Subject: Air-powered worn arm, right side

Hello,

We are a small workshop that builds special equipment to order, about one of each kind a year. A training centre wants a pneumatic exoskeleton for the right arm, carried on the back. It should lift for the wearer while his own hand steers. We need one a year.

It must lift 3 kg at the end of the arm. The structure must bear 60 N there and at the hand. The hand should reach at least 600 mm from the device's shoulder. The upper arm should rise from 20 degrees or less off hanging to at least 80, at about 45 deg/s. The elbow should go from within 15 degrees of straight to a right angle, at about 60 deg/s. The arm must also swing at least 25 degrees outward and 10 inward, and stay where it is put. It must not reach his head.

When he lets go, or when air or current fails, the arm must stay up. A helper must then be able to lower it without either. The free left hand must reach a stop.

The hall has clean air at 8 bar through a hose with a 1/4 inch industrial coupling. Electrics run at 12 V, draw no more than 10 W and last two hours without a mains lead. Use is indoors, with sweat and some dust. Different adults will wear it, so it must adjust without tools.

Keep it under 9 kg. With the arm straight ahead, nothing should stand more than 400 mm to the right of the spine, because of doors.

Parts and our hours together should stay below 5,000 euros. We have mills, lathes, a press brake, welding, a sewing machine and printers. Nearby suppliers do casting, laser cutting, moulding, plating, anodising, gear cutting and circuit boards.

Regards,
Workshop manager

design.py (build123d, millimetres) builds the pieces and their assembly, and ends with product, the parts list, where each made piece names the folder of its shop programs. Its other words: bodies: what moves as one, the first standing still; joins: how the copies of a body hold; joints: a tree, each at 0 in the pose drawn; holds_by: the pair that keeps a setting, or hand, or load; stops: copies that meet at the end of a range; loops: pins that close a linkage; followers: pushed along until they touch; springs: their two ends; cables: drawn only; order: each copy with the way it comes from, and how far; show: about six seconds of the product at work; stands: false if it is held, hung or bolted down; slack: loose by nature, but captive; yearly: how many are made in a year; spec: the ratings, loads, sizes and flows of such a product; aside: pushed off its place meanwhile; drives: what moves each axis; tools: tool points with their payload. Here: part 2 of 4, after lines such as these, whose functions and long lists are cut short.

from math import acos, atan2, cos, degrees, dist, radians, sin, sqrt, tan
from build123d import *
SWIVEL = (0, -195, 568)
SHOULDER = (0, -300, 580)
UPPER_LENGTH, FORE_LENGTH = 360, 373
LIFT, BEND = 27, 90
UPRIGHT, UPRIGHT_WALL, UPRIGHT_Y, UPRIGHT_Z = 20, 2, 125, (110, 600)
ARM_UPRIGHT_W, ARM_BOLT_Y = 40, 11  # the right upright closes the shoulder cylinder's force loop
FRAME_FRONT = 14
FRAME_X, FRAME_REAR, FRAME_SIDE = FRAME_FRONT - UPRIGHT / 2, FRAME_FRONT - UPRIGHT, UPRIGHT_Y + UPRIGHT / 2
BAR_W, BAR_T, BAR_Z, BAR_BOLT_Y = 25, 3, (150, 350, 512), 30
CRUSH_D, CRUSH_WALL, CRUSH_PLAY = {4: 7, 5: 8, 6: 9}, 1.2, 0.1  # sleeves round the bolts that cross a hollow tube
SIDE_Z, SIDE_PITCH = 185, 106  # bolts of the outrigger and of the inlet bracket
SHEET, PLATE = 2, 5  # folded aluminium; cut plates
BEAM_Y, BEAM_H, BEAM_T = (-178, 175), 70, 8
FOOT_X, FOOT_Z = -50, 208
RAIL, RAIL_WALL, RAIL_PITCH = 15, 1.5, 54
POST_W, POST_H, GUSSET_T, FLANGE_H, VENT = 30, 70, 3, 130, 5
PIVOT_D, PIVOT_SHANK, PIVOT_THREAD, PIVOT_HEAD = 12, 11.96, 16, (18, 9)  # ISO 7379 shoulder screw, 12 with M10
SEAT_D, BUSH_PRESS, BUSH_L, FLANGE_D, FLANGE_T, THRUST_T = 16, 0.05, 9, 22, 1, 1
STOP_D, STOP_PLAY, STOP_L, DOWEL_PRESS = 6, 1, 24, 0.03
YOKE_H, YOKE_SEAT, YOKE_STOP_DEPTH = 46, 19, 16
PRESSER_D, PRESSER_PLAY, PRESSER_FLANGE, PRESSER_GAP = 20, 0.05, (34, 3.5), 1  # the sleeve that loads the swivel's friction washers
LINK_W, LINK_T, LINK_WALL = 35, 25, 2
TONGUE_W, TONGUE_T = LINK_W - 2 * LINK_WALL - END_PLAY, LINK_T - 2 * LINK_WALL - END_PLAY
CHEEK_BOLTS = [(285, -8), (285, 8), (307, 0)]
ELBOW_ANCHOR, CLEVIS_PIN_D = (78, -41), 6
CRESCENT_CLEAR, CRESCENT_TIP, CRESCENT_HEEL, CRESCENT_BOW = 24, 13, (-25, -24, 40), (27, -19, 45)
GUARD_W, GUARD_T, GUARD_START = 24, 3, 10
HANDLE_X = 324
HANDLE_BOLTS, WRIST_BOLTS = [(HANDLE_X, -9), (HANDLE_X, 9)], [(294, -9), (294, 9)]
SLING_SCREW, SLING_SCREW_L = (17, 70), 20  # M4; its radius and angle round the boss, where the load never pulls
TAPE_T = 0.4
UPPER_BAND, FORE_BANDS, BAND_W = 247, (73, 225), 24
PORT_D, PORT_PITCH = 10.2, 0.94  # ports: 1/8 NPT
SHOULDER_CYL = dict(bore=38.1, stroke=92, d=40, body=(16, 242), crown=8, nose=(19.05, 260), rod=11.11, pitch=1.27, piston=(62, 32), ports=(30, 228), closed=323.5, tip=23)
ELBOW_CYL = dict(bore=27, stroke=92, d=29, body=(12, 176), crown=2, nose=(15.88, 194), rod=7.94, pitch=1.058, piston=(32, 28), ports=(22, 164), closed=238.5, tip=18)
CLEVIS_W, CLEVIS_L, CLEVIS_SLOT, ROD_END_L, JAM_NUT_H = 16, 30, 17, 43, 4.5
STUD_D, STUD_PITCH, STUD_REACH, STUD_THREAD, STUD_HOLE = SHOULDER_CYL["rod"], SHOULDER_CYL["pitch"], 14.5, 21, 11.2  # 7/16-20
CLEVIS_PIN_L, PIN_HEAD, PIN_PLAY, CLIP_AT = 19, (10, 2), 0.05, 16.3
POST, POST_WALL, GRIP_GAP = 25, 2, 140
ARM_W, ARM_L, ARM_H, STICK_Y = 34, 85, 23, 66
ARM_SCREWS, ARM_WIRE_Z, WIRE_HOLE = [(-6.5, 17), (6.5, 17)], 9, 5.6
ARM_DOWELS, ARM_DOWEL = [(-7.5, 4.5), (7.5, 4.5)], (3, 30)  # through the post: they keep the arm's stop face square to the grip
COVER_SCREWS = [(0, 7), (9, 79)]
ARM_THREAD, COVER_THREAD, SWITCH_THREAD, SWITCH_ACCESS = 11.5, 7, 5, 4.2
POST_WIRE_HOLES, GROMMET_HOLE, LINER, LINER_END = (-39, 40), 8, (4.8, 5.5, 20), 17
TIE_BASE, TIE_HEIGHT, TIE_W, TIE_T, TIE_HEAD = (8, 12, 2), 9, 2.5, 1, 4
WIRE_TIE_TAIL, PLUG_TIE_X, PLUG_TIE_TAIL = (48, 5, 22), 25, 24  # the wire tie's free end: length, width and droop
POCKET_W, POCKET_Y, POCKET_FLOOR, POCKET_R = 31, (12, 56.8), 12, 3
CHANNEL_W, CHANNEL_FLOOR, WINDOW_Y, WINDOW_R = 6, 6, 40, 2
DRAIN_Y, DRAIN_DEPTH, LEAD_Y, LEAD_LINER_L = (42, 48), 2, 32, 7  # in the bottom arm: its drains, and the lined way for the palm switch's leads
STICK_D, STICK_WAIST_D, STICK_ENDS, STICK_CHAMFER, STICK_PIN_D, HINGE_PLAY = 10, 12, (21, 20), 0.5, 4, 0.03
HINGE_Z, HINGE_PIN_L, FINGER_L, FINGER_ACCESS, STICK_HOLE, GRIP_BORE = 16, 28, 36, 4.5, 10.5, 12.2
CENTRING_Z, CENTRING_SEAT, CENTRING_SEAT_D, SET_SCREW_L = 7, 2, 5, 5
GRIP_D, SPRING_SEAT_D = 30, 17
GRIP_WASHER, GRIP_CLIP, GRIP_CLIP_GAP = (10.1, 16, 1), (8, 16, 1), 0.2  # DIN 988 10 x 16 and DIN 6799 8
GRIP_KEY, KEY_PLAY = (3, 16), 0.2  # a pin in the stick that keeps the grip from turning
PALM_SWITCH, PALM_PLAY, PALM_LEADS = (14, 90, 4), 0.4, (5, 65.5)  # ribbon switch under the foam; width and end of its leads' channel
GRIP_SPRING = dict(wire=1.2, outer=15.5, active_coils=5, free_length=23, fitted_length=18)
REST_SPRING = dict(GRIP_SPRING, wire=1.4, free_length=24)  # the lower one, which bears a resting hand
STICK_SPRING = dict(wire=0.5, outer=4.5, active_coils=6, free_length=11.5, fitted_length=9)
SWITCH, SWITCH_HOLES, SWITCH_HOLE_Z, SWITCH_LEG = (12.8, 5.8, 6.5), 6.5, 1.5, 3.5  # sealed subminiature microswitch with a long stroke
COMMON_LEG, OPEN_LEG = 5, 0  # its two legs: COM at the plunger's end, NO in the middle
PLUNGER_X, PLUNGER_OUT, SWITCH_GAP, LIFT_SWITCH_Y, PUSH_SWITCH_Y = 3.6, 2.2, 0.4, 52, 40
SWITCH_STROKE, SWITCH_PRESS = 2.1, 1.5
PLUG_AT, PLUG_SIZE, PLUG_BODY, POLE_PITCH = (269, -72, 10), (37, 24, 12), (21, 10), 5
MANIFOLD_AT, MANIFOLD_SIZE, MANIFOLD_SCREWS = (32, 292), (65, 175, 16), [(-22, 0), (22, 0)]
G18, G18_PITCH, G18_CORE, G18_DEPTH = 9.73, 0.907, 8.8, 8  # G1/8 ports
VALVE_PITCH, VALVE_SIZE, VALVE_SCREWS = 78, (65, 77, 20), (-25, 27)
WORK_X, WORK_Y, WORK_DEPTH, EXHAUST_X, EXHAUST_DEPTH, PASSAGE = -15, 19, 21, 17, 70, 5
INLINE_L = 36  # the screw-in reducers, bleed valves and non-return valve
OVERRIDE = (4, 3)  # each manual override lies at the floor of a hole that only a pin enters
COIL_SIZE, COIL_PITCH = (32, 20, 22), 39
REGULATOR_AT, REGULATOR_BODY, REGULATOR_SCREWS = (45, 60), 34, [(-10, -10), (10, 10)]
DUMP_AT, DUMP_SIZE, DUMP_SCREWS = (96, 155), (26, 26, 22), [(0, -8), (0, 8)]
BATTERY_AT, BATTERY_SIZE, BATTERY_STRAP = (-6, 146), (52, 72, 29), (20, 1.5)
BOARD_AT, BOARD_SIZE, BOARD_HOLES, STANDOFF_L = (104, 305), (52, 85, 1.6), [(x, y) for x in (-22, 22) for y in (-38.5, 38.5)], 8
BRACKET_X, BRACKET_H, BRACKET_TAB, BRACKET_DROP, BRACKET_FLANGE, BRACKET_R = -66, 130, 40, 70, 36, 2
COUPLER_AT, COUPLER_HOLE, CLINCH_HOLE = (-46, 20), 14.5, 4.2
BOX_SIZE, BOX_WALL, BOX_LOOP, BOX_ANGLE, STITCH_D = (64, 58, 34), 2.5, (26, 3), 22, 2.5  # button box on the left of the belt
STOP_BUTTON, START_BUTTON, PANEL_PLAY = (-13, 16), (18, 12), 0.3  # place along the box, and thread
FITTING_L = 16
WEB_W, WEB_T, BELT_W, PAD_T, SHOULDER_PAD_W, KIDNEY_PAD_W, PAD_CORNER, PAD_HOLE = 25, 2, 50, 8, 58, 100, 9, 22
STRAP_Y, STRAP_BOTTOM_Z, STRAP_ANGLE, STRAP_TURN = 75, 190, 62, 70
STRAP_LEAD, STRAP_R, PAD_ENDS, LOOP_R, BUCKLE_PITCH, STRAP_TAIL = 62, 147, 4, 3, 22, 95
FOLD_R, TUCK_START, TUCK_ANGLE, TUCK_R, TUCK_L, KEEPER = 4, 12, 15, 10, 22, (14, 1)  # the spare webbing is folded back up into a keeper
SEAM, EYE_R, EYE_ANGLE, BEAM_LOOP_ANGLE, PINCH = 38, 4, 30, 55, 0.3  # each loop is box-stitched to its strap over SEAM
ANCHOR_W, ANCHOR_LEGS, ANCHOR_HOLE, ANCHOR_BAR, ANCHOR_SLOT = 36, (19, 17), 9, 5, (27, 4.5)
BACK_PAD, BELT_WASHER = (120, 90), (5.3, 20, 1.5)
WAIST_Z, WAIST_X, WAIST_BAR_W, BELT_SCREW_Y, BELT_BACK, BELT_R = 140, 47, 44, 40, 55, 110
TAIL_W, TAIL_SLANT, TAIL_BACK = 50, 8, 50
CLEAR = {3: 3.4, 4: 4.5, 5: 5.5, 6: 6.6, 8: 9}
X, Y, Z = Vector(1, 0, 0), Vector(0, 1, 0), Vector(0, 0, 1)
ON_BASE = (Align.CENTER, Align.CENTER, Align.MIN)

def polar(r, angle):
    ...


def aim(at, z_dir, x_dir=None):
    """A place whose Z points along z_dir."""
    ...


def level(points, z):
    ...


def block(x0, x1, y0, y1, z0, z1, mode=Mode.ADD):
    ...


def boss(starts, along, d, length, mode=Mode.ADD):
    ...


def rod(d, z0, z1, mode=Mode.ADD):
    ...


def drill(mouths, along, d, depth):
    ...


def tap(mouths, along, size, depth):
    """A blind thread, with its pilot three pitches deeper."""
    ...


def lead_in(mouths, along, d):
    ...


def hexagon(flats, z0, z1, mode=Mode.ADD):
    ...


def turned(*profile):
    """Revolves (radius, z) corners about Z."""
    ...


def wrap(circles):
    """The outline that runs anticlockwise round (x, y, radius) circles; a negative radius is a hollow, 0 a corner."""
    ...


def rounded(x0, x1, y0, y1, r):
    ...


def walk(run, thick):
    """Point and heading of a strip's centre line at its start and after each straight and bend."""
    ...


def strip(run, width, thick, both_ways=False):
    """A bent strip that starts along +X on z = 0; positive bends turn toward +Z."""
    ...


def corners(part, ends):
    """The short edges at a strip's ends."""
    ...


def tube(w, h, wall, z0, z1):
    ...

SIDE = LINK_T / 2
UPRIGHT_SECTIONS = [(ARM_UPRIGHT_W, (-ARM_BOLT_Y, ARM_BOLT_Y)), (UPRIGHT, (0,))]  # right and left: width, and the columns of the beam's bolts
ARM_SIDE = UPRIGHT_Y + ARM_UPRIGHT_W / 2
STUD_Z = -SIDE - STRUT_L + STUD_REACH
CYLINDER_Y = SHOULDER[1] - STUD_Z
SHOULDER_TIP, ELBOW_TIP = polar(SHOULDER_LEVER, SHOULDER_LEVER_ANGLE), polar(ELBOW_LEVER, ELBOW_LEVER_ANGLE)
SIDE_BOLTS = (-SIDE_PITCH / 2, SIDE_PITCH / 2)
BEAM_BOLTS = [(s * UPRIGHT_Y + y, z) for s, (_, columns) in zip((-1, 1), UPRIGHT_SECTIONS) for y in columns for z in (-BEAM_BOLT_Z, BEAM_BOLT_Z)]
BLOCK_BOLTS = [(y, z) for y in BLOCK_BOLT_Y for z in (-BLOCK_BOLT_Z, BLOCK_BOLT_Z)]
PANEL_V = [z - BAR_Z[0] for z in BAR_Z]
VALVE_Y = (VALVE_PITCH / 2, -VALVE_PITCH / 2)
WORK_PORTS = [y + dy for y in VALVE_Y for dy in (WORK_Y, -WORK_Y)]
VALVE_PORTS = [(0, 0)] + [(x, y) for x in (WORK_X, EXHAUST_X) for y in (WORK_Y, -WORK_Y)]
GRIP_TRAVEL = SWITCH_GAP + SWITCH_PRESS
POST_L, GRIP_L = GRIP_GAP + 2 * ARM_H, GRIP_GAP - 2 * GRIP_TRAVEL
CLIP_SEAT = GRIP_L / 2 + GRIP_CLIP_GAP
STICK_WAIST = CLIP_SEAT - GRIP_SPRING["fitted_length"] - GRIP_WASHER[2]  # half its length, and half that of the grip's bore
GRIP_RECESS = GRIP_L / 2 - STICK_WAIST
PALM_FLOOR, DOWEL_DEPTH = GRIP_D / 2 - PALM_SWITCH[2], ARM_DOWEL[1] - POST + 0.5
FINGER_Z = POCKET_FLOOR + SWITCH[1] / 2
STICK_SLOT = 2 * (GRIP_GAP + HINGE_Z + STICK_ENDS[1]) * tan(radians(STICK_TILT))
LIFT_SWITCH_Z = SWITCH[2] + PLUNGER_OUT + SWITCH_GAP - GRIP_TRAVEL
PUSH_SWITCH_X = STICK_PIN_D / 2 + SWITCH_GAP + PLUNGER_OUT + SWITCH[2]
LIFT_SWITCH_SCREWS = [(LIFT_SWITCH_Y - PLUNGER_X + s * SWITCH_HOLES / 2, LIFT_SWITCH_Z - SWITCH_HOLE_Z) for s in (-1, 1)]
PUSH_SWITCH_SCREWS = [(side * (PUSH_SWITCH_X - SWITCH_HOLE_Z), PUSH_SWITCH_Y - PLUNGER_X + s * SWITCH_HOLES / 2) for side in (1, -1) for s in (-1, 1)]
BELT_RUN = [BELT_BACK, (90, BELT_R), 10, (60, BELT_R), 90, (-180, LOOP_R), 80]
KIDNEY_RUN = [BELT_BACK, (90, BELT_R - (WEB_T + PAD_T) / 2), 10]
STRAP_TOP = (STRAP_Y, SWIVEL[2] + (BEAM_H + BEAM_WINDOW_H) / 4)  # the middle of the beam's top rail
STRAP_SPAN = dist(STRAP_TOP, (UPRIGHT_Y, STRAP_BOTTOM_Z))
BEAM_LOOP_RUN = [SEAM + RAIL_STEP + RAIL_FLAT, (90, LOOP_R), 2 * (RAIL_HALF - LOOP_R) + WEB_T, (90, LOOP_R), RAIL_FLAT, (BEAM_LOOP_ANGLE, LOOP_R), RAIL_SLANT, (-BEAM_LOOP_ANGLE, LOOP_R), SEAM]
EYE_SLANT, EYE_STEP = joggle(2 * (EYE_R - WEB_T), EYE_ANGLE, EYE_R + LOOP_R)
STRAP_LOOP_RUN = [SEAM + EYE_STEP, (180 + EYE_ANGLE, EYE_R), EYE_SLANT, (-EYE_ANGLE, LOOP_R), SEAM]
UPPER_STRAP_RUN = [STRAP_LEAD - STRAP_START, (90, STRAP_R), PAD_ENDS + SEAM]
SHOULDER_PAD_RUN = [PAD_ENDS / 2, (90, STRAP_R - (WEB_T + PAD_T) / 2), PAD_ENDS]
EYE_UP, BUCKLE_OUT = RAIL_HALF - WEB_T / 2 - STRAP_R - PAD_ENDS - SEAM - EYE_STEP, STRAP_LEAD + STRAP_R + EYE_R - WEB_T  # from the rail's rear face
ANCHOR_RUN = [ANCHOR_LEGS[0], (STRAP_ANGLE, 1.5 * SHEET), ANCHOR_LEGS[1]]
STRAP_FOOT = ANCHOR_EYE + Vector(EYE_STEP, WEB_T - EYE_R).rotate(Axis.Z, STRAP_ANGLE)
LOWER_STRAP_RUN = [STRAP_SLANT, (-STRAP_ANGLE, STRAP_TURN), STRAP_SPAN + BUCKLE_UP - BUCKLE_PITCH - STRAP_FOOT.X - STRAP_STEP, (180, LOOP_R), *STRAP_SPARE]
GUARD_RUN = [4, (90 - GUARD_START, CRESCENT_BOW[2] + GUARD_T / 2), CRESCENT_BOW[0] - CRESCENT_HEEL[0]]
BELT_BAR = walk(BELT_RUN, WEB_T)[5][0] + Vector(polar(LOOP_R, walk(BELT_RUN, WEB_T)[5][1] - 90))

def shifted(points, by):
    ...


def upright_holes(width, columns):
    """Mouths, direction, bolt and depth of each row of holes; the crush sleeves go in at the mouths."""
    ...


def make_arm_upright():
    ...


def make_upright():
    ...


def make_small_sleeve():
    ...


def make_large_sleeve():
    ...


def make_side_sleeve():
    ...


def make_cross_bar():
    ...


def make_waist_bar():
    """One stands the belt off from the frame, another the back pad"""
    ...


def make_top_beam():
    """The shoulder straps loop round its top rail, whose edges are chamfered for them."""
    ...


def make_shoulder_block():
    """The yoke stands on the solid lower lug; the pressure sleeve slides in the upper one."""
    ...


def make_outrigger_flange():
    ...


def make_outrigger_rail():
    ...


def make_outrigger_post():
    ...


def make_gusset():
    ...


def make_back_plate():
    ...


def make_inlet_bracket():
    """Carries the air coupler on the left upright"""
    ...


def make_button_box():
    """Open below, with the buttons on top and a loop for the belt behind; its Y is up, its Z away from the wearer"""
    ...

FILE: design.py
# ================================================================ handle
def handle_post_holes():
    """Mouths, direction, diameter and depth of each row of holes; the post's Y is up, its Z outward."""
    arm_screws = [(x, s * (GRIP_GAP / 2 + z), -POST / 2) for s in (-1, 1) for x, z in ARM_SCREWS]
    return [
        ([(0, y, POST / 2) for _, y in HANDLE_BOLTS], -Z, CLEAR[5], POST),
        ([(0, y, POST / 2) for _, y in HANDLE_BOLTS], -Z, CRUSH_D[5] + CRUSH_PLAY, POST_WALL),
        (arm_screws, Z, CLEAR[4], POST),
        (arm_screws, Z, CRUSH_D[4] + CRUSH_PLAY, POST_WALL),
        ([(0, s * (GRIP_GAP / 2 + ARM_WIRE_Z), -POST / 2) for s in (-1, 1)], Z, WIRE_HOLE + 0.4, POST_WALL + 1),
        ([(-POST / 2, y, 0) for y in POST_WIRE_HOLES], X, GROMMET_HOLE, POST_WALL + 1),
    ]


POST_DOWELS = [(x, s * (GRIP_GAP / 2 + z), -POST / 2) for s in (-1, 1) for x, z in ARM_DOWELS]


def make_handle_post():
    with BuildPart() as p:
        with BuildSketch(Plane.XZ):
            Rectangle(POST, POST)
            Rectangle(POST - 2 * POST_WALL, POST - 2 * POST_WALL, mode=Mode.SUBTRACT)
        extrude(amount=POST_L / 2, both=True)
        for row in handle_post_holes():
            drill(*row)
        drill(POST_DOWELS, Z, ARM_DOWEL[0], POST)
    return p.part


def arm_outline():
    return wrap([(ARM_W / 2, 0, 0), (ARM_W / 2 - 3, ARM_L - 3, 3), (-ARM_W / 2 + 3, ARM_L - 3, 3), (-ARM_W / 2, 0, 0)])


def arm_pocket():
    return rounded(-POCKET_W / 2, POCKET_W / 2, *POCKET_Y, POCKET_R)


def arm_channel(start):
    return rounded(-CHANNEL_W / 2, CHANNEL_W / 2, start, POCKET_Y[1], WINDOW_R)


def stick_slot():
    return wrap([(s * STICK_SLOT / 2 - s * 0.1, STICK_Y, STICK_D / 2 + 0.1) for s in (-1, 1)])


def finger_way():
    return rounded(-4.5, 4.5, POCKET_Y[1] - 8, STICK_Y + 2, 2.5)


def handle_arm():
    """What both arms share: the switch pocket, a wire channel and the window of the lift switch"""
    extrude(arm_outline(), ARM_H)
    extrude(Plane.XY.offset(POCKET_FLOOR) * arm_pocket(), ARM_H, mode=Mode.SUBTRACT)
    extrude(Plane.XY.offset(CHANNEL_FLOOR) * arm_channel(POCKET_Y[0]), ARM_H, mode=Mode.SUBTRACT)
    extrude(arm_channel(WINDOW_Y), ARM_H, mode=Mode.SUBTRACT)
    drill([(0, 0, ARM_WIRE_Z)], Y, WIRE_HOLE, POCKET_Y[0] + 2)
    tap([(x, 0, z) for x, z in ARM_SCREWS], Y, 4, ARM_THREAD)
    drill([(x, 0, z) for x, z in ARM_DOWELS], Y, ARM_DOWEL[0] - DOWEL_PRESS, DOWEL_DEPTH)
    tap(level(COVER_SCREWS, ARM_H), -Z, 3, COVER_THREAD)
    drill([(ARM_W / 2, y, z) for y, z in LIFT_SWITCH_SCREWS], -X, SWITCH_ACCESS, ARM_W / 2)
    drill([(-ARM_W / 2, y, z) for y, z in LIFT_SWITCH_SCREWS], X, 2, ARM_W / 2)  # M2


def make_top_arm():
    with BuildPart() as p:
        handle_arm()
        extrude(stick_slot(), ARM_H, mode=Mode.SUBTRACT)
        extrude(Plane.XY.offset(POCKET_FLOOR) * finger_way(), ARM_H, mode=Mode.SUBTRACT)
        tap(level(PUSH_SWITCH_SCREWS, POCKET_FLOOR), -Z, 2, SWITCH_THREAD)
        drill([(-ARM_W / 2, STICK_Y, CENTRING_Z)], X, 6, ARM_W)  # M6
        drill([(0, ARM_L, FINGER_Z)], -Y, FINGER_ACCESS, ARM_L - STICK_Y)
    return p.part


def arm_drain():
    return rounded(-ARM_W / 2 - 4, ARM_W / 2 + 4, *DRAIN_Y, 2.6)


def make_bottom_arm():
    """A notch in each side, under the cover, drains its pocket whichever way the forearm tilts"""
    with BuildPart() as p:
        handle_arm()
        extrude(Plane.XY.offset(ARM_H - DRAIN_DEPTH) * arm_drain(), DRAIN_DEPTH, mode=Mode.SUBTRACT)
        drill([(0, LEAD_Y, 0)], Z, WIRE_HOLE, CHANNEL_FLOOR)
        lead_in([(0, LEAD_Y, 0)], Z, WIRE_HOLE)
        drill([(0, STICK_Y, 0)], Z, STICK_HOLE, ARM_H)
        lead_in([(0, STICK_Y, 0)], Z, STICK_HOLE)
        drill([(0, ARM_L, HINGE_Z)], -Y, STICK_PIN_D - DOWEL_PRESS, ARM_L - POCKET_Y[1] + 1)
    return p.part


def make_arm_cover():
    with BuildPart() as p:
        extrude(rounded(-ARM_W / 2, ARM_W / 2, -POST, ARM_L, 3), SHEET)
        drill(level(COVER_SCREWS, 0), Z, CLEAR[3], SHEET)
    return p.part


def make_stick():
    """Rocks on a pin near its lower end. Each grip spring is caged between a clip and a washer on its waist; its Y is the pins' direction"""
    r, low, high = STICK_D / 2, -GRIP_GAP / 2 - STICK_ENDS[0], GRIP_GAP / 2 + STICK_ENDS[1]
    with BuildPart() as p:
        rod(STICK_D, low, high)
        chamfer(p.edges().filter_by(GeomType.CIRCLE), STICK_CHAMFER)
        rod(STICK_WAIST_D, -STICK_WAIST, STICK_WAIST)
        for s in (-1, 1):
            drill([(0, 0, s * CLIP_SEAT)], s * Z, STICK_D, GRIP_CLIP[2] + PIN_PLAY)
            boss([(0, 0, s * CLIP_SEAT)], s * Z, GRIP_CLIP[0], GRIP_CLIP[2] + PIN_PLAY)
        drill([(0, -r, -GRIP_GAP / 2 - HINGE_Z)], Y, STICK_PIN_D + HINGE_PLAY, STICK_D)
        drill([(0, -r, GRIP_GAP / 2 + FINGER_Z)], Y, STICK_PIN_D - DOWEL_PRESS, STICK_D)
        drill([(0, -STICK_WAIST_D / 2, 0)], Y, GRIP_KEY[0] - DOWEL_PRESS, STICK_WAIST_D)
        for s in (-1, 1):
            drill([(s * r, 0, GRIP_GAP / 2 + CENTRING_Z)], -s * X, CENTRING_SEAT_D, CENTRING_SEAT)
    return p.part


def palm_outline(play):
    w, h = (size / 2 + play / 2 for size in PALM_SWITCH[:2])
    return rounded(-w, w, -h, h, 3 + play / 2)


def palm_channel():
    width, end = PALM_LEADS
    return rounded(-width / 2, width / 2, -end, width - PALM_SWITCH[1] / 2, 2.2)


def key_slot():
    half = (GRIP_KEY[0] + KEY_PLAY) / 2
    return rounded(-half, half, -half - GRIP_TRAVEL - 1, half + GRIP_TRAVEL + 1, half - 0.2)


def make_grip():
    """Its bore is as long as the stick's waist, so that it rests between the two preloaded washers. The palm switch's bed faces the post, which shields it from knocks"""
    with BuildPart() as p:
        rod(GRIP_D, -GRIP_L / 2, GRIP_L / 2)
        rod(GRIP_BORE, -GRIP_L / 2, GRIP_L / 2, Mode.SUBTRACT)
        for s in (-1, 1):
            drill([(0, 0, s * GRIP_L / 2)], -s * Z, SPRING_SEAT_D, GRIP_RECESS)
            lead_in([(0, 0, s * GRIP_L / 2)], -s * Z, SPRING_SEAT_D)
        for bed in (palm_outline(PALM_PLAY), palm_channel()):
            extrude(Plane.XZ.offset(PALM_FLOOR) * bed, PALM_SWITCH[2], mode=Mode.SUBTRACT)
        extrude(Plane.XZ * key_slot(), GRIP_D / 2, mode=Mode.SUBTRACT)
    return p.part


def coil(wire, outer, fitted_length, **_):
    with BuildPart() as p:
        rod(outer, 0, fitted_length)
        rod(outer - 2 * wire, 0, fitted_length, Mode.SUBTRACT)
    return p.part


def make_grip_spring():
    return coil(**GRIP_SPRING)


def make_rest_spring():
    return coil(**REST_SPRING)


def make_stick_spring():
    return coil(**STICK_SPRING)


# ================================================================ harness
def webbing(run):
    with BuildPart() as p:
        strip(run, WEB_W, WEB_T)
    return p.part


def make_upper_strap():
    return webbing(UPPER_STRAP_RUN)


def make_lower_strap():
    return webbing(LOWER_STRAP_RUN)


def make_beam_loop():
    """Goes round the beam's top rail; the strap is sewn in between its legs"""
    return webbing(BEAM_LOOP_RUN)


def make_strap_loop():
    """Goes round the bar of a ladder lock or an anchor; the strap is sewn in between its legs"""
    return webbing(STRAP_LOOP_RUN)


def anchor_slot(end):
    length, width = ANCHOR_SLOT
    return rounded(end - ANCHOR_BAR - width, end - ANCHOR_BAR, -length / 2, length / 2, 1)


def make_strap_anchor():
    """Its slotted tab points along the lower strap"""
    end, heading = walk(ANCHOR_RUN, SHEET)[-1]
    with BuildPart() as p:
        strip(ANCHOR_RUN, ANCHOR_W, SHEET)
        drill([(ANCHOR_HOLE, 0, 0)], Z, CLEAR[5], SHEET)
        extrude(Pos(end.X, 0, end.Y) * Rot(0, -heading, 0) * anchor_slot(0), SHEET, both=True, mode=Mode.SUBTRACT)
    return p.part


def make_back_pad():
    """Takes the arm's forward moment on the shoulder blades"""
    w, h = BACK_PAD
    with BuildPart() as p:
        extrude(rounded(-w / 2, w / 2, -h / 2, h / 2, PAD_CORNER), PAD_T)
    return p.part


def make_shoulder_pad():
    stations = walk(SHOULDER_PAD_RUN, PAD_T)
    with BuildPart() as p:
        strip(SHOULDER_PAD_RUN, SHOULDER_PAD_W, PAD_T)
        fillet(corners(p, [(at.X, at.Y) for at, _ in (stations[0], stations[-1])]), PAD_CORNER)
    return p.part


def make_kidney_pad():
    end = walk(KIDNEY_RUN, PAD_T)[-1][0]
    with BuildPart() as p:
        strip(KIDNEY_RUN, KIDNEY_PAD_W, PAD_T, both_ways=True)
        fillet(corners(p, [(s * end.X, end.Y) for s in (-1, 1)]), PAD_CORNER)
        drill([(s * BELT_SCREW_Y, 0, 0) for s in (-1, 1)], Z, PAD_HOLE, PAD_T)
    return p.part


def make_waist_belt():
    with BuildPart() as p:
        strip(BELT_RUN, BELT_W, WEB_T, both_ways=True)
        drill([(s * BELT_SCREW_Y, 0, 0) for s in (-1, 1)], Z, CLEAR[5], WEB_T)
    return p.part


def make_belt_tail():
    """The belt's free end, which hangs down: sewn on instead of folded over"""
    half, tip = TAIL_W / 2, -(WAIST_Z - 4 - (TAIL_W / 2 - 4) * sin(radians(TAIL_SLANT))) / cos(radians(TAIL_SLANT))
    with BuildPart() as p:
        extrude(wrap([(0, 10, 12), (-half + 20, -30, 20), (-half + 4, tip, 4), (half - 4, tip, 4), (half - 20, -30, 20)]), WEB_T)
    return p.part


# ================================================================ bought units
def cylinder_body(bore, stroke, d, body, crown, nose, rod, piston, ports, **_):
    """A crimped round cylinder along Z, with both ports on +Y."""
    start, end = piston[0], sum(piston) + stroke
    r, (rear, front) = d / 2, body
    rolled = [[(r, z - 1.5), (r - 0.7, z), (r, z + 1.5)] for z in (ports[0] + 9, ports[1] - 9)]
    turned((0, rear), (r - 2, rear), (r, rear + 2), *rolled[0], *rolled[1], (r, front - crown), (r - crown, front), (nose[0] / 2, front), (nose[0] / 2, nose[1]), (0, nose[1]))
    drill([(0, 0, start)], Z, bore, end - start)
    drill([(0, 0, end)], Z, rod + 0.06, nose[1] - end)
    drill([(0, 0, end)], Z, rod + 3, ports[1] + 6 - end)
    drill([(0, 0, start)], -Z, 4, start - ports[0] + 4)
    drill([(0, r + 1, z) for z in ports], -Y, PORT_D, 8.5)
    drill([(0, r, z) for z in ports], -Y, 3, r)


def make_shoulder_barrel():
    with BuildPart() as p:
        cylinder_body(**SHOULDER_CYL)
        boss([(0, -3.5, 0)], Y, 22, 7)
        block(-8, 8, -3.5, 3.5, 0, SHOULDER_CYL["body"][0])
        Sphere(7.03, mode=Mode.SUBTRACT)
    return p.part


def make_foot_ball():
    width = POST_W - 2 * GUSSET_T
    with BuildPart() as p:
        Sphere(7)
        rod(9, -width / 2, width / 2)
        rod(6.1, -width / 2, width / 2, Mode.SUBTRACT)
    return p.part


def clevis_jaws(z0, z1, slot_from, slot_to):
    boss([(0, -CLEVIS_W / 2, 0)], Y, 14, CLEVIS_W)
    block(-7, 7, -CLEVIS_W / 2, CLEVIS_W / 2, z0, z1)
    block(-8, 8, -PLATE / 2 - 0.2, PLATE / 2 + 0.2, slot_from, slot_to, Mode.SUBTRACT)
    drill([(0, -CLEVIS_W / 2, 0)], Y, CLEVIS_PIN_D, CLEVIS_W)


def make_elbow_barrel():
    with BuildPart() as p:
        cylinder_body(**ELBOW_CYL)
        clevis_jaws(0, ELBOW_CYL["body"][0], -8, ELBOW_CYL["body"][0])
    return p.part


def piston_rod(bore, rod, piston, closed, tip, **_):
    """The origin lies at the pivot of what is screwed on to the rod."""
    with BuildPart() as p:
        boss([(0, 0, piston[0] - closed)], Z, bore - 0.08, piston[1])
        boss([(0, 0, piston[0] - closed)], Z, rod, closed - piston[0] - tip)
    return p.part


def make_jam_nut(d, flats):
    with BuildPart() as p:
        hexagon(flats, 0, JAM_NUT_H)
        rod(d, 0, JAM_NUT_H, Mode.SUBTRACT)
    return p.part


def make_rod_clevis():
    with BuildPart() as p:
        clevis_jaws(-CLEVIS_L + 6, 0, -CLEVIS_SLOT, 8)
        rod(13, -CLEVIS_L, -CLEVIS_L + 6)
        rod(ELBOW_CYL["rod"], -CLEVIS_L, -CLEVIS_SLOT, Mode.SUBTRACT)
    return p.part


def make_rod_end():
    with BuildPart() as p:
        boss([(0, -3, 0)], Y, 24, 6)
        block(-5, 5, -3, 3, -16, 0)
        turned((0, -13), (4, -13), (8, -20), (8, -ROD_END_L), (0, -ROD_END_L))
        Sphere(8.03, mode=Mode.SUBTRACT)
        rod(SHOULDER_CYL["rod"], -ROD_END_L, -21, Mode.SUBTRACT)
    return p.part


def make_ball_stud():
    with BuildPart() as p:
        Sphere(8)
        rod(8.5, 0, STUD_REACH)
        hexagon(15.9, STUD_REACH - 4, STUD_REACH)
        rod(STUD_D, STUD_REACH, STUD_REACH + STUD_THREAD)
    return p.part


def make_speed_control():
    """One needle meters the air out, the other in."""
    with BuildPart() as p:
        rod(PORT_D, -6.5, 1)
        hexagon(11, 1, 4)
        turned((0, 4), (6, 4), (6, 16), (2, 16), (2, 19), (4, 19), (4, 24), (0, 24))
        boss([(0, 0, 10)], X, 11, 24)
        boss([(12, 0, 10)], Z, 4, 9)
        boss([(12, 0, 19)], Z, 8, 5)
        drill([(24, 0, 10)], -X, 6, 14)
        drill([(24, 0, 10)], -X, 4, 25)
        rod(4, -6.5, 11, Mode.SUBTRACT)
    return p.part


def make_push_in_fitting():
    with BuildPart() as p:
        hexagon(13, 0, 8)
        turned((0, -6), (G18 / 2, -6), (G18 / 2, 0), (6, 0), (6, 12), (4.5, 12), (4.5, 14), (6, 14), (6, FITTING_L), (0, FITTING_L))
        rod(6, 2, FITTING_L, Mode.SUBTRACT)
        rod(4, -6, 2, Mode.SUBTRACT)
    return p.part


def inline_unit(*side_bosses):
    """A valve that screws into a G1/8 port and takes a 6 mm hose at its other end."""
    hexagon(13, 0, 8)
    turned((0, -6), (G18 / 2, -6), (G18 / 2, 0), (6, 0), (6, 8), (7.5, 8), (7.5, INLINE_L - 6), (4.5, INLINE_L - 6), (4.5, INLINE_L - 2), (6, INLINE_L - 2), (6, INLINE_L), (0, INLINE_L))
    for d, length in side_bosses:
        boss([(0, 0, INLINE_L / 2)], -Y, d, length)
    rod(6, INLINE_L - 14, INLINE_L, Mode.SUBTRACT)
    rod(4, -6, INLINE_L, Mode.SUBTRACT)


def make_pressure_reducer():
    with BuildPart() as p:
        inline_unit((9, 16), (5, 24))  # bonnet and its locked adjusting screw
    return p.part


def make_bleed_valve():
    with BuildPart() as p:
        inline_unit((14, 20))
        drill([(0, -20, INLINE_L / 2)], Y, 12, 8)  # the guard round its button
        boss([(0, -12, INLINE_L / 2)], -Y, 8, 4)
    return p.part


def make_non_return_valve():
    with BuildPart() as p:
        inline_unit()
    return p.part


def make_silencer():
    with BuildPart() as p:
        hexagon(12, 0, 4)
        turned((0, -6), (G18 / 2, -6), (G18 / 2, 0), (5.5, 0), (5.5, 4), (4, 17), (0, 17))
        rod(5, -6, 13, Mode.SUBTRACT)
    return p.part


def make_port_plug():
    with BuildPart() as p:
        turned((0, -6), (G18 / 2, -6), (G18 / 2, 0), (7, 0), (7, 3), (0, 3))
        hexagon(5, -2, 3, Mode.SUBTRACT)
    return p.part


def make_valve():
    with BuildPart() as p:
        Box(*VALVE_SIZE, align=ON_BASE)
        chamfer(p.edges().group_by(Axis.Z)[-1], 1)
        drill([(x, 0, 0) for x in VALVE_SCREWS], Z, CLEAR[4], VALVE_SIZE[2])
        drill(level(VALVE_PORTS, 0), Z, PASSAGE, 8)
    return p.part


def make_coil(size):
    with BuildPart() as p:
        Box(*size, align=ON_BASE)
        fillet(p.edges().filter_by(Axis.Z), 4)
        drill([(0, 0, size[2])], -Z, *OVERRIDE)
    return p.part


def make_regulator():
    half = REGULATOR_BODY / 2
    with BuildPart() as p:
        Box(REGULATOR_BODY, REGULATOR_BODY, REGULATOR_BODY, align=ON_BASE)
        for along, d, length in ((Y, 26, 48), (Y, 21, 68), (-Y, 28, 66), (-Y, 8, 78)):  # bonnet, knob, bowl, drain
            boss([(0, 0, half)], along, d, length)
        rod(26, REGULATOR_BODY, REGULATOR_BODY + 10)  # gauge
        for s in (-1, 1):
            drill([(s * half, 0, half)], -s * X, G18, G18_DEPTH)
        drill([(-half, 0, half)], X, PASSAGE, REGULATOR_BODY)
        drill(level(REGULATOR_SCREWS, 0), Z, 4, 8)
    return p.part


def make_dump_valve():
    w, _, t = DUMP_SIZE
    with BuildPart() as p:
        Box(*DUMP_SIZE, align=ON_BASE)
        rod(10, t, t + 4)  # vent silencer
        for s in (-1, 1):
            drill([(s * w / 2, 0, t / 2)], -s * X, G18, G18_DEPTH)
        drill([(-w / 2, 0, t / 2)], X, PASSAGE, w)
        drill(level(DUMP_SCREWS, 0), Z, 4, 8)
    return p.part


def make_coupler():
    """Bulkhead air coupler: quick plug below, 6 mm push-in above."""
    with BuildPart() as p:
        hexagon(19, -8, 0)
        turned((0, -44), (8, -44), (8, -36), (11, -34), (11, -16), (8, -14), (8, -8), (7, -8), (7, 12), (6, 12), (6, 20), (0, 20))
        rod(6, -44, 20, Mode.SUBTRACT)
    return p.part


def make_stop_button():
    with BuildPart() as p:
        turned((0, -28), (7, -28), (7, -12), (8, -12), (8, 0), (10, 0), (10, 4), (6, 4), (6, 10), (15, 10), (15, 15), (10, 19), (0, 20))
        for s in (-1, 1):
            block(s * 4 - 0.25, s * 4 + 0.25, -1.4, 1.4, -35, -28)
    return p.part


def make_start_button():
    with BuildPart() as p:
        turned((0, -16), (5, -16), (5, -10), (6, -10), (6, 0), (8, 0), (8, 3), (4.5, 3), (4.5, 5), (0, 5))
        for s in (-1, 1):
            block(s * 2.5 - 0.25, s * 2.5 + 0.25, -1.4, 1.4, -22, -16)
    return p.part


def make_battery():
    with BuildPart() as p:
        Box(*BATTERY_SIZE, align=ON_BASE)
        fillet(p.edges().filter_by(Axis.Y), 6)
    return p.part


def make_battery_strap():
    (w, _, h), (width, t) = BATTERY_SIZE, BATTERY_STRAP
    with BuildPart() as p:
        for grow, mode in ((t, Mode.ADD), (0, Mode.SUBTRACT)):
            loop = wrap([(w / 2, -SHEET, grow), (w / 2 - 6, h - 6, 6 + grow), (-w / 2 + 6, h - 6, 6 + grow), (-w / 2, -SHEET, grow)])
            extrude(Plane.XZ * loop, width / 2, both=True, mode=mode)
    return p.part


def make_microswitch():
    with BuildPart() as p:
        Box(*SWITCH, align=ON_BASE)
        for x in (COMMON_LEG, OPEN_LEG):
            block(x - 0.45, x + 0.45, -0.2, 0.2, -SWITCH_LEG, 0)
        drill([(s * SWITCH_HOLES / 2, -SWITCH[1] / 2, SWITCH_HOLE_Z) for s in (-1, 1)], Y, 2.1, SWITCH[1])
        drill([(PLUNGER_X, 0, SWITCH[2])], -Z, 2.06, 1)
        drill([(PLUNGER_X, 0, SWITCH[2] - 1)], -Z, 3, SWITCH_STROKE + 0.4)
    return p.part


def make_plunger():
    with BuildPart() as p:
        turned((0, -1.4), (1.4, -1.4), (1.4, -1), (1, -1), (1, PLUNGER_OUT), (0, PLUNGER_OUT))
    return p.part


def make_palm_switch():
    """A ribbon with a bead along it, which a squeeze anywhere closes."""
    _, length, height = PALM_SWITCH
    with BuildPart() as p:
        extrude(palm_outline(0), height / 2)
        boss([(0, height - length / 2, height / 2)], Y, height - 0.2, length - 2 * height)
    return p.part


def make_plug_half(latch):
    """Half of the in-line connector, grooved between its poles; its mating face lies on x = 0."""
    (length, h, t), (body_h, body_t) = PLUG_SIZE, PLUG_BODY
    with BuildPart() as p:
        block(0, length, -body_h / 2, body_h / 2, -body_t / 2, body_t / 2)
        drill([(0, k * POLE_PITCH, s * body_t / 2) for k in (-1, 0, 1) for s in (-1, 1)], X, 1.6, length)
        block(0, latch, -h / 2, h / 2, -t / 2, t / 2)
        block(latch + 4, latch + 9, -h / 2 - 1, h / 2 + 1, -2, 2)
        drill([(length, (k - 1.5) * POLE_PITCH, 0) for k in range(4)], -X, 3.5, 8)
    return p.part


def make_plug_tie():
    """Round the socket, with its head and uncut tail below."""
    h, t = (size + 2 * TIE_T for size in PLUG_BODY)
    with BuildPart() as p:
        tube(t, h, TIE_T, 0, TIE_W)
        block(-TIE_HEAD / 2, TIE_HEAD / 2, -h / 2 - TIE_HEAD, -h / 2, (TIE_W - TIE_HEAD) / 2, (TIE_W + TIE_HEAD) / 2)
        block(-TIE_T / 2, TIE_T / 2, -h / 2 - PLUG_TIE_TAIL, -h / 2, 0, TIE_W)
    return p.part


def make_grommet():
    bore, neck, lip = GROMMET_HOLE / 2 - 1.3, GROMMET_HOLE / 2, GROMMET_HOLE / 2 + 1.5
    with BuildPart() as p:
        turned((bore, 1.2), (lip - 0.7, 1.2), (lip, 0), (neck, 0), (neck, -POST_WALL), (lip, -POST_WALL), (lip - 0.7, -POST_WALL - 1.2), (bore, -POST_WALL - 1.2))
    return p.part

def make_cable_tie(bundle, tail=None):
    """A tie on a stick-on saddle; the cable runs along X."""
    with BuildPart() as p:
        Box(*TIE_BASE, align=ON_BASE)
        block(-TIE_W / 2, TIE_W / 2, -2, 2, 0, TIE_HEIGHT)
        boss([(-TIE_W / 2, 0, TIE_HEIGHT)], X, bundle + 2, TIE_W)
        block(-TIE_HEAD / 2, TIE_HEAD / 2, bundle / 2, bundle / 2 + TIE_HEAD, TIE_HEIGHT - TIE_HEAD / 2, TIE_HEIGHT + TIE_HEAD / 2)
        if tail:
            length, width, droop = tail
            with Locations(Pos(0, bundle / 2 + TIE_HEAD / 2, TIE_HEIGHT) * Rot(droop, 0, 0)):
                Box(TIE_T, length, width, align=(Align.CENTER, Align.MIN, Align.CENTER))
        drill([(-TIE_W / 2, 0, TIE_HEIGHT)], X, bundle, TIE_W)
    return p.part


def make_link_band():
    """Tape round a link, over the two thin wires."""
    w, t = LINK_W / 2, SIDE
    with BuildPart() as p:
        for grow, mode in ((TAPE_T, Mode.ADD), (0, Mode.SUBTRACT)):
            extrude(wrap([(t, -w, grow), (t, w, grow), (0, w, 3 + grow), (-t, w, grow), (-t, -w, grow)]), BAND_W, mode=mode)
    return p.part


def make_post_band(width):
    with BuildPart() as p:
        tube(POST + 2 * TAPE_T, POST + 2 * TAPE_T, TAPE_T, -width / 2, width / 2)
    return p.part


def make_tape_patch(w, h, width, holes=()):
    """Tape over three sides of a w x h section; the open side is -Z."""
    with BuildPart() as p:
        block(-w / 2 - TAPE_T, w / 2 + TAPE_T, -width / 2, width / 2, -h, TAPE_T)
        block(-w / 2, w / 2, -width / 2, width / 2, -h, 0, Mode.SUBTRACT)
        if holes:
            drill(level(holes, 0), Z, 8, TAPE_T)
    return p.part


def make_ladder_lock():
    """A bar for the sewn loop, a bar for the adjusting strap, and an edge that bites on its tail."""
    half, edge = WEB_W / 2 + 0.2, (-BUCKLE_PITCH - 7, 2 * LOOP_R - PINCH)
    with BuildPart() as p:
        boss([(x, -half, z) for x, z in ((0, 0), (-BUCKLE_PITCH, 0), edge)], Y, 2 * LOOP_R - WEB_T, 2 * half)
        for s in (-1, 1):
            extrude(Plane.XZ.offset(s * half) * wrap([(0, 0, 4), (*edge, 3), (-BUCKLE_PITCH - 4, 0, 4)]), s * 3.5)
    return p.part


def make_strap_keeper():
    """Round the seam above the ladder lock and the end of the spare webbing: four layers."""
    width, t = KEEPER
    with BuildPart() as p:
        tube(4 * WEB_T + 2 * t, WEB_W + 2 * t, t, -width / 2, width / 2)
    return p.part


def buckle_bar(side):
    """The bar round which the belt turns back and the edge that bites on its return, between two cheeks."""
    half, reach = BELT_W / 2 + 0.2, BELT_BAR.X
    edge = Vector(reach, 0) + Vector(7, 2 * LOOP_R - PINCH).rotate(Axis.Z, walk(BELT_RUN, WEB_T)[6][1])
    boss([(side * reach, -half, 0), (side * edge.X, -half, edge.Y)], Y, 2 * LOOP_R - WEB_T, 2 * half)
    for s in (-1, 1):
        extrude(Plane.XZ.offset(s * half) * wrap([(side * reach, -0.5, 4), (side * edge.X, edge.Y, 3.5), (side * (reach - 9), 0, 4)][::side]), s * 4)
    return half + 4, reach - 7


def make_buckle_socket():
    with BuildPart() as p:
        half, end = buckle_bar(-1)
        block(-end, end - 6, -half, half, -6, 6)
        block(-end + 6, end, -half + 3, half - 3, -4, 4, Mode.SUBTRACT)
        drill([(-4, s * (half + 5), -7) for s in (-1, 1)], Z, 22, 14)  # finger notches
    return p.part


def make_buckle_plug():
    with BuildPart() as p:
        half, end = buckle_bar(1)
        block(end - 6, end, -half, half, -6, 6)
        for y in (-half + 5.2, 0, half - 5.2):
            block(-end + 8, end - 6, y - 2, y + 2, -3.8, 3.8)
    return p.part


# ================================================================ standard parts
def make_cap_screw(d, length):
    head, key = {2: (3.8, 1.5), 4: (7, 3), 5: (8.5, 4), 6: (10, 5)}[d]
    with BuildPart() as p:
        turned((0, -length), (d / 2, -length), (d / 2, 0), (head / 2, 0), (head / 2, 0.9 * d), (head / 2 - 0.1 * d, d), (0, d))
        hexagon(key, 0.45 * d, d, Mode.SUBTRACT)
    return p.part


def make_button_screw(d, length):
    head, key = {3: (5.7, 2), 4: (7.6, 2.5), 5: (9.5, 3), 6: (10.5, 4)}[d]
    with BuildPart() as p:
        turned((0, -length), (d / 2, -length), (d / 2, 0), (head / 2, 0), (head / 2, 0.08 * d), (0.44 * head, 0.25 * d), (0.34 * head, 0.44 * d), (0.24 * head, 0.55 * d), (0, 0.55 * d))
        hexagon(key, 0.2 * d, d, Mode.SUBTRACT)
    return p.part


def make_countersunk_screw(length):
    with BuildPart() as p:
        turned((0, -length), (2.5, -length), (2.5, -3.1), (5.6, 0), (0, 0))
        hexagon(3, -2.3, 0, Mode.SUBTRACT)
    return p.part


def make_pivot_screw(length):
    (head, height), r = PIVOT_HEAD, PIVOT_SHANK / 2
    with BuildPart() as p:
        turned((0, -length - PIVOT_THREAD), (5, -length - PIVOT_THREAD), (5, -length), (r, -length), (r, 0), (head / 2, 0), (head / 2, height - 1), (head / 2 - 1, height), (0, height))
        hexagon(6, 4, height, Mode.SUBTRACT)
    return p.part


def make_sling_screw():
    with BuildPart() as p:
        turned((0, -SLING_SCREW_L), (2, -SLING_SCREW_L), (2, 0), (4, 0), (4, 5), (8, 5), (8, 9), (7.5, 9.5), (0, 9.5))
    return p.part


def make_set_screw():
    with BuildPart() as p:
        rod(6, -SET_SCREW_L, 0)
        hexagon(3, -2, 0, Mode.SUBTRACT)
    return p.part


def make_lock_nut(d):
    flats, body, height = {5: (8, 4.7, 6.2), 6: (10, 5.2, 7), 10: (16, 8.4, 11.4), STUD_D: (15.9, 8.5, 11.5)}[d]
    with BuildPart() as p:
        hexagon(flats, 0, body)
        turned((0, body), (0.47 * flats, body), (0.4 * flats, height), (0, height))
        rod(d, 0, height, Mode.SUBTRACT)
    return p.part


def make_ring(bore, outside, height):
    with BuildPart() as p:
        rod(outside, 0, height)
        rod(bore, 0, height, Mode.SUBTRACT)
    return p.part


def make_dowel(d, length):
    with BuildPart() as p:
        rod(d, 0, length)
        chamfer(p.edges().filter_by(GeomType.CIRCLE), 0.1 * d)
    return p.part


def make_e_clip(groove, outside, t):
    with BuildPart() as p:
        rod(outside, 0, t)
        rod(groove, 0, t, Mode.SUBTRACT)
        block(0, outside, -0.41 * groove, 0.41 * groove, 0, t, Mode.SUBTRACT)
    return p.part


# ================================================================ places
def point(place, x=0, y=0, z=0):
    return list((place * Pos(x, y, z)).position)


def way(place, direction=Z):
    return list(Vector(point(place, *direction)) - place.position)


def facing(place, points, z, along=Z):
    """Places at (x, y) points of a frame, on its level z, with their own Z along or against the frame's."""
    return [place * aim((x, y, z), along, X) for x, y in points]


def on_rear(place, z_dir):
    """A cylinder's frame at a pivot: Z along the rod, Y toward the wearer."""
    return aim(place, z_dir, Y.cross(z_dir))


ORIGIN = [(0, 0)]
FRONT = aim((FRAME_FRONT, 0, 0), X, Y)  # the uprights' front faces: (y, z)
BEAM = FRONT * Pos(0, SWIVEL[2])
PANEL = aim((FRAME_REAR - BAR_T - SHEET, 0, BAR_Z[0]), -X, -Y)  # the back plate's rear face: (u, v)
RIGHT = aim((FRAME_X, -ARM_SIDE, SIDE_Z), -Y, X)
BRACKET = aim((FRAME_X, FRAME_SIDE + SHEET, SIDE_Z), -Y, X)
MANIFOLD, REGULATOR, DUMP, BATTERY = (PANEL * Pos(*at) for at in (MANIFOLD_AT, REGULATOR_AT, DUMP_AT, BATTERY_AT))
BOARD = PANEL * Pos(*BOARD_AT, STANDOFF_L - SHEET)
COUPLER = BRACKET * aim((COUPLER_AT[0], -BRACKET_DROP - SHEET, COUPLER_AT[1]), Y, X)
FOOT = Vector(FOOT_X, CYLINDER_Y, FOOT_Z)
HINGE = Pos(*SWIVEL)
UPPER = aim(SHOULDER, -Y, X) * Rot(0, 0, LIFT - 90)
ELBOW = UPPER * Pos(UPPER_LENGTH, 0)
FORE = ELBOW * Rot(0, 0, BEND)
TIP = FORE * Pos(FORE_LENGTH, 0)
HANDLE = FORE * Pos(HANDLE_X, 0, -SIDE - POST / 2)
ARMS = [HANDLE * aim((0, s * GRIP_GAP / 2, -POST / 2), s * Y, s * X) for s in (1, -1)]
STICK = ARMS[0] * Pos(0, STICK_Y, -GRIP_GAP / 2)
PALM = STICK * aim((0, -PALM_FLOOR, 0), -Y, X)  # Y up, Z toward the post
PLUG = FORE * Pos(*PLUG_AT)

STUD = Vector(point(UPPER, *SHOULDER_TIP, STUD_Z))
ANCHOR, CRANK = Vector(point(UPPER, *ELBOW_ANCHOR, SIDE + PLATE / 2)), Vector(point(FORE, *ELBOW_TIP, SIDE + PLATE / 2))
SHOULDER_BARREL, SHOULDER_ROD = (on_rear(at, STUD - FOOT) for at in (FOOT, STUD))
ELBOW_BARREL, ELBOW_ROD = (on_rear(at, CRANK - ANCHOR) for at in (ANCHOR, CRANK))
SPEED_CONTROLS = [barrel * aim((0, size["d"] / 2, z), Y, rear) for barrel, size, rear in ((SHOULDER_BARREL, SHOULDER_CYL, -X), (ELBOW_BARREL, ELBOW_CYL, X)) for z in size["ports"]]
CLEVIS_PINS = [place * aim((0, -CLEVIS_W / 2, 0), -Y, X) for place in (ELBOW_BARREL, ELBOW_ROD)]

PIVOT_FACES = [place * aim((0, 0, s * h / 2), s * Z, X) for place, h in ((HINGE, YOKE_H), (UPPER, TONGUE_T), (FORE, TONGUE_T)) for s in (1, -1)]
BUSHES = PIVOT_FACES
FRICTION_WASHERS, THRUST_WASHERS = ([face * Pos(0, 0, FLANGE_T) for face in faces] for faces in (PIVOT_FACES[:2], PIVOT_FACES[2:]))
PRESSER = HINGE * aim((0, 0, BEAM_H / 2 + PRESSER_GAP), -Z, -X)
SPRING_STACK = HINGE * aim((0, 0, -BEAM_H / 2), -Z, X)
PIVOT_ENDS = [PRESSER * aim((0, 0, -PRESSER_FLANGE[1]), -Z, X), ELBOW * aim((0, 0, -SIDE - PLATE), -Z, X)]

VALVES = facing(MANIFOLD, [(0, y) for y in VALVE_Y], MANIFOLD_SIZE[2])
COILS = [valve * Pos(0, s * COIL_PITCH / 2, VALVE_SIZE[2]) for valve in VALVES for s in (1, -1)]
DUMP_COIL = DUMP * aim((0, DUMP_SIZE[1] / 2, DUMP_SIZE[2] / 2), Y, X)
GALLERY_ENDS = [MANIFOLD * aim((x, s * MANIFOLD_SIZE[1] / 2, MANIFOLD_SIZE[2] / 2), s * Y, X) for x in (0, EXHAUST_X) for s in (-1, 1)]
FITTINGS = [
    *[MANIFOLD * aim((-MANIFOLD_SIZE[0] / 2, y, MANIFOLD_SIZE[2] / 2), -X, Y) for y in WORK_PORTS],
    GALLERY_ENDS[0],
    *[REGULATOR * aim((s * REGULATOR_BODY / 2, 0, REGULATOR_BODY / 2), s * X, Y) for s in (-1, 1)],
    *[DUMP * aim((s * DUMP_SIZE[0] / 2, 0, DUMP_SIZE[2] / 2), s * X, Y) for s in (1, -1)],
]
BLEED_VALVES, REDUCERS = FITTINGS[0:4:2], FITTINGS[1:4:2]  # in the work ports that drive a joint up, and down
NON_RETURN, PLAIN_FITTINGS = FITTINGS[6], FITTINGS[4:6] + FITTINGS[7:]

UPRIGHTS = [Pos(FRAME_X, s * UPRIGHT_Y, UPRIGHT_Z[0]) for s in (-1, 1)]
SLEEVE_ROWS = [[[place * aim(at, along) for at in mouths] for mouths, along, *_ in upright_holes(*section)] for place, section in zip(UPRIGHTS, UPRIGHT_SECTIONS)]
SMALL_SLEEVES, BEAM_SLEEVES = (SLEEVE_ROWS[0][k] + SLEEVE_ROWS[1][k] for k in (0, 1))
SIDE_SLEEVES, BRACKET_SLEEVES = (rows[2] for rows in SLEEVE_ROWS)
STAND_OFFS = [aim((WAIST_X, 0, z + WAIST_Z - BAR_Z[0]), -X, -Y) for z in BAR_Z[::2]]
FRAME_BOLT_AT = [(-UPRIGHT_Y, z) for z in BAR_Z] + [(UPRIGHT_Y, z) for z in (*BAR_Z[::2], BAR_Z[1])]
FRAME_BOLTS = [FRONT * Pos(y, z, SHEET * (z != BAR_Z[1])) for y, z in FRAME_BOLT_AT]
FRAME_NUTS = [FRONT * aim((y, z, -UPRIGHT - BAR_T - SHEET * (y < 0)), -Z, X) for y, z in FRAME_BOLT_AT]
PANEL_BOLT_AT = [(-BAR_BOLT_Y, v) for v in PANEL_V]
SIDE_BOLT_AT = [(0, z) for z in SIDE_BOLTS]
BEAM_SEATS = facing(BEAM, BEAM_BOLTS, -UPRIGHT, -Z)
SIDE_SEATS = facing(RIGHT, SIDE_BOLT_AT, -ARM_UPRIGHT_W, -Z) + facing(BRACKET, SIDE_BOLT_AT, SHEET + UPRIGHT)

SWITCHES = [
    *[arm * aim((SWITCH[1] / 2 - CHANNEL_W / 2, LIFT_SWITCH_Y - PLUNGER_X, LIFT_SWITCH_Z), -Z, Y) for arm in ARMS],  # up, down
    *[ARMS[0] * aim((s * PUSH_SWITCH_X, PUSH_SWITCH_Y - PLUNGER_X, FINGER_Z), -s * X, Y) for s in (1, -1)],  # forward, back
]
PLUNGERS = [switch * Pos(PLUNGER_X, 0, SWITCH[2]) for switch in SWITCHES]
SWITCH_SCREWS = [arm * aim((SWITCH[1] - CHANNEL_W / 2, y, z), X) for arm in ARMS for y, z in LIFT_SWITCH_SCREWS] + facing(ARMS[0], PUSH_SWITCH_SCREWS, POCKET_FLOOR + SWITCH[1])
GRIP_WASHERS = [STICK * aim((0, 0, s * STICK_WAIST), s * Z, X) for s in (1, -1)]
GRIP_SPRINGS, GRIP_CLIPS = ([washer * Pos(0, 0, z) for washer in GRIP_WASHERS] for z in (GRIP_WASHER[2], CLIP_SEAT - STICK_WAIST))
STICK_SPRINGS = [ARMS[0] * aim((s * (STICK_D / 2 - CENTRING_SEAT), STICK_Y, CENTRING_Z), s * X) for s in (1, -1)]
SET_SCREWS = [ARMS[0] * aim((s * ARM_W / 2, STICK_Y, CENTRING_Z), s * X) for s in (1, -1)]
ARM_TAPES = [ARMS[0] * Pos(0, STICK_Y, ARM_H + SHEET), ARMS[1] * Pos(0, 19, ARM_H + SHEET)]
GROMMETS = [HANDLE * aim((-POST / 2, y, 0), -X) for y in POST_WIRE_HOLES]
LINERS = [arm * aim((0, LINER_END, ARM_WIRE_Z), -Y) for arm in ARMS]
LINK_SLEEVES = facing(UPPER, CHEEK_BOLTS, SIDE, -Z) + facing(FORE, HANDLE_BOLTS, -SIDE, -Z)
ARM_SLEEVES = [arm * aim((x, 0, z), -Y) for arm in ARMS for x, z in ARM_SCREWS]
LEAD_TIES = [UPPER * Pos(90, -10, SIDE) * Rot(0, 0, 145), aim((FRAME_FRONT + BEAM_T / 2, -104, SWIVEL[2] + BEAM_H / 2), Z, -X)]
WIRE_TIE = FORE * aim((272, -LINK_W / 2, 0), -Y, Z)
POST_ENDS = [arm * aim((0, -POST, ARM_H / 2), -Y, X) for arm in ARMS]

STRAPS = [aim((FRAME_FRONT, s * STRAP_TOP[0], STRAP_TOP[1]), X, (0, s * (STRAP_TOP[0] - UPRIGHT_Y), STRAP_TOP[1] - STRAP_BOTTOM_Z)) for s in (-1, 1)]  # X up, Z forward
STRAP_FEET = [strap * Pos(-STRAP_SPAN, 0) for strap in STRAPS]
ANCHOR_SEATS = [foot * aim((0, 0, -UPRIGHT), -Z, X) for foot in STRAP_FEET]
LOWER_STRAPS = [foot * Pos(STRAP_FOOT.X, 0, STRAP_FOOT.Y) * Rot(0, -STRAP_ANGLE, 0) * Pos(0, 0, -WEB_T / 2) for foot in STRAP_FEET]
STRAP_LOOPS = [strap * aim((EYE_UP + EYE_STEP + SEAM, 0, BUCKLE_OUT - EYE_R - WEB_T / 2), Z, -X) for strap in STRAPS] + [strap * aim((SEAM, 0, -WEB_T), Z, -X) for strap in LOWER_STRAPS]
BELT = aim((WAIST_X, 0, WAIST_Z), X, Y)
BELT_SCREW_AT = [(s * BELT_SCREW_Y, 0) for s in (-1, 1)]
FLANK = walk(BELT_RUN, WEB_T)[3][0]
BOX = BELT * Pos(FLANK.X - BELT_R, 0, FLANK.Y) * Rot(0, 90 - BOX_ANGLE, 0) * Pos(0, 0, BELT_R + WEB_T / 2)
BUTTON, START = (BOX * aim((x, BOX_SIZE[1] / 2, BOX_SIZE[2] / 2), Y, X) for x, _ in (STOP_BUTTON, START_BUTTON))
LOOP_END, LOOP_HEADING = walk(BELT_RUN, WEB_T)[6]
TAIL_AT = LOOP_END + Vector(polar(TAIL_BACK, LOOP_HEADING)) + Vector(polar(WEB_T / 2, LOOP_HEADING + 90))
TAILS = [BELT * aim((s * TAIL_AT.X, 0, TAIL_AT.Y), (-s * sin(radians(LOOP_HEADING)), 0, cos(radians(LOOP_HEADING))), (cos(radians(LOOP_HEADING)), 0, s * sin(radians(LOOP_HEADING)))) * Rot(0, 0, -s * TAIL_SLANT) for s in (-1, 1)]
GUARD = FORE * Pos(*CRESCENT_BOW[:2], SIDE + PLATE - GUARD_W / 2) * Rot(0, 0, -GUARD_START) * aim((CRESCENT_BOW[2] + GUARD_T, GUARD_RUN[0], 0), -X, -Y)


def each(places, piece):
    return [place * piece for place in places]


if __name__ == "__main__":
    nut5, nut6, washer6 = make_lock_nut(5), make_lock_nut(6), make_ring(6.4, 12, 1.6)
    button4, button5, long5 = make_button_screw(4, 8), make_button_screw(5, 12), make_button_screw(5, 40)
    assembly = Compound(children=[
        UPRIGHTS[1] * make_upright(),  # Upright-1
        UPRIGHTS[0] * make_arm_upright(),  # Arm upright-1
        *each(SMALL_SLEEVES, make_small_sleeve()),  # Small sleeve
        *each(BEAM_SLEEVES + BRACKET_SLEEVES, make_large_sleeve()),  # Large sleeve
        *each(SIDE_SLEEVES, make_side_sleeve()),  # Side sleeve
        *each(facing(PANEL, [(0, v) for v in PANEL_V], -SHEET - BAR_T), make_cross_bar()),  # Cross bar
        *each(STAND_OFFS, make_waist_bar()),  # Waist bar
        STAND_OFFS[1] * Pos(0, 0, -PAD_T) * make_back_pad(),  # Back pad-1
        *each(FRAME_BOLTS[:5], make_button_screw(5, 35)),  # Frame bolt
        *each(FRAME_BOLTS[5:], make_button_screw(5, 30)),  # Bar bolt
        *each(FRAME_NUTS, nut5),  # Frame nut
        BEAM * make_top_beam(),  # Top beam-1
        *each(facing(BEAM, BEAM_BOLTS, BEAM_T), make_button_screw(6, 40)),  # Beam bolt
        *each(BEAM_SEATS + SIDE_SEATS, washer6),  # Frame washer
        *each([seat * Pos(0, 0, 1.6) for seat in BEAM_SEATS], nut6),  # Beam nut
        aim(SWIVEL, X, Y) * make_shoulder_block(),  # Shoulder block-1
        *each(facing(BEAM, shifted(BLOCK_BOLTS, (SWIVEL[1], 0)), BEAM_T), make_button_screw(6, 20)),  # Block screw
        RIGHT * make_outrigger_flange(),  # Outrigger flange-1
        *each(facing(RIGHT, [(0, s * RAIL_PITCH / 2) for s in (1, -1)], PLATE), make_outrigger_rail()),  # Outrigger rail
        Pos(FRAME_X, CYLINDER_Y, SIDE_Z) * make_outrigger_post(),  # Outrigger post-1
        *each([aim(FOOT, -Y, X) * Pos(0, 0, z) for z in (POST_W / 2 - GUSSET_T, -POST_W / 2)], make_gusset()),  # Gusset
        *each(facing(RIGHT, SIDE_BOLT_AT, PLATE), make_cap_screw(6, 55)),  # Side bolt
        *each(facing(BRACKET, SIDE_BOLT_AT, 0, -Z), make_cap_screw(6, 35)),  # Bracket bolt
        *each([seat * Pos(0, 0, 1.6) for seat in SIDE_SEATS], nut6),  # Side nut
        aim(FOOT, -Y, X) * Pos(0, 0, POST_W / 2) * make_button_screw(6, 40),  # Foot bolt-1
        aim(FOOT, Y, X) * Pos(0, 0, POST_W / 2) * nut6,  # Foot nut-1
        BRACKET * make_inlet_bracket(),  # Inlet bracket-1
        COUPLER * make_coupler(),  # Air coupler-1
        COUPLER * Pos(0, 0, SHEET) * make_jam_nut(14, 19),  # Coupler nut-1
        BOX * make_button_box(),  # Button box-1
        BUTTON * make_stop_button(),  # Stop button-1
        BUTTON * Pos(0, 0, -BOX_WALL - JAM_NUT_H) * make_jam_nut(STOP_BUTTON[1], 19),  # Button nut-1
        START * make_start_button(),  # Start button-1
        START * Pos(0, 0, -BOX_WALL - JAM_NUT_H) * make_jam_nut(START_BUTTON[1], 14),  # Start nut-1
        PANEL * Pos(0, 0, -SHEET) * make_back_plate(),  # Back plate-1
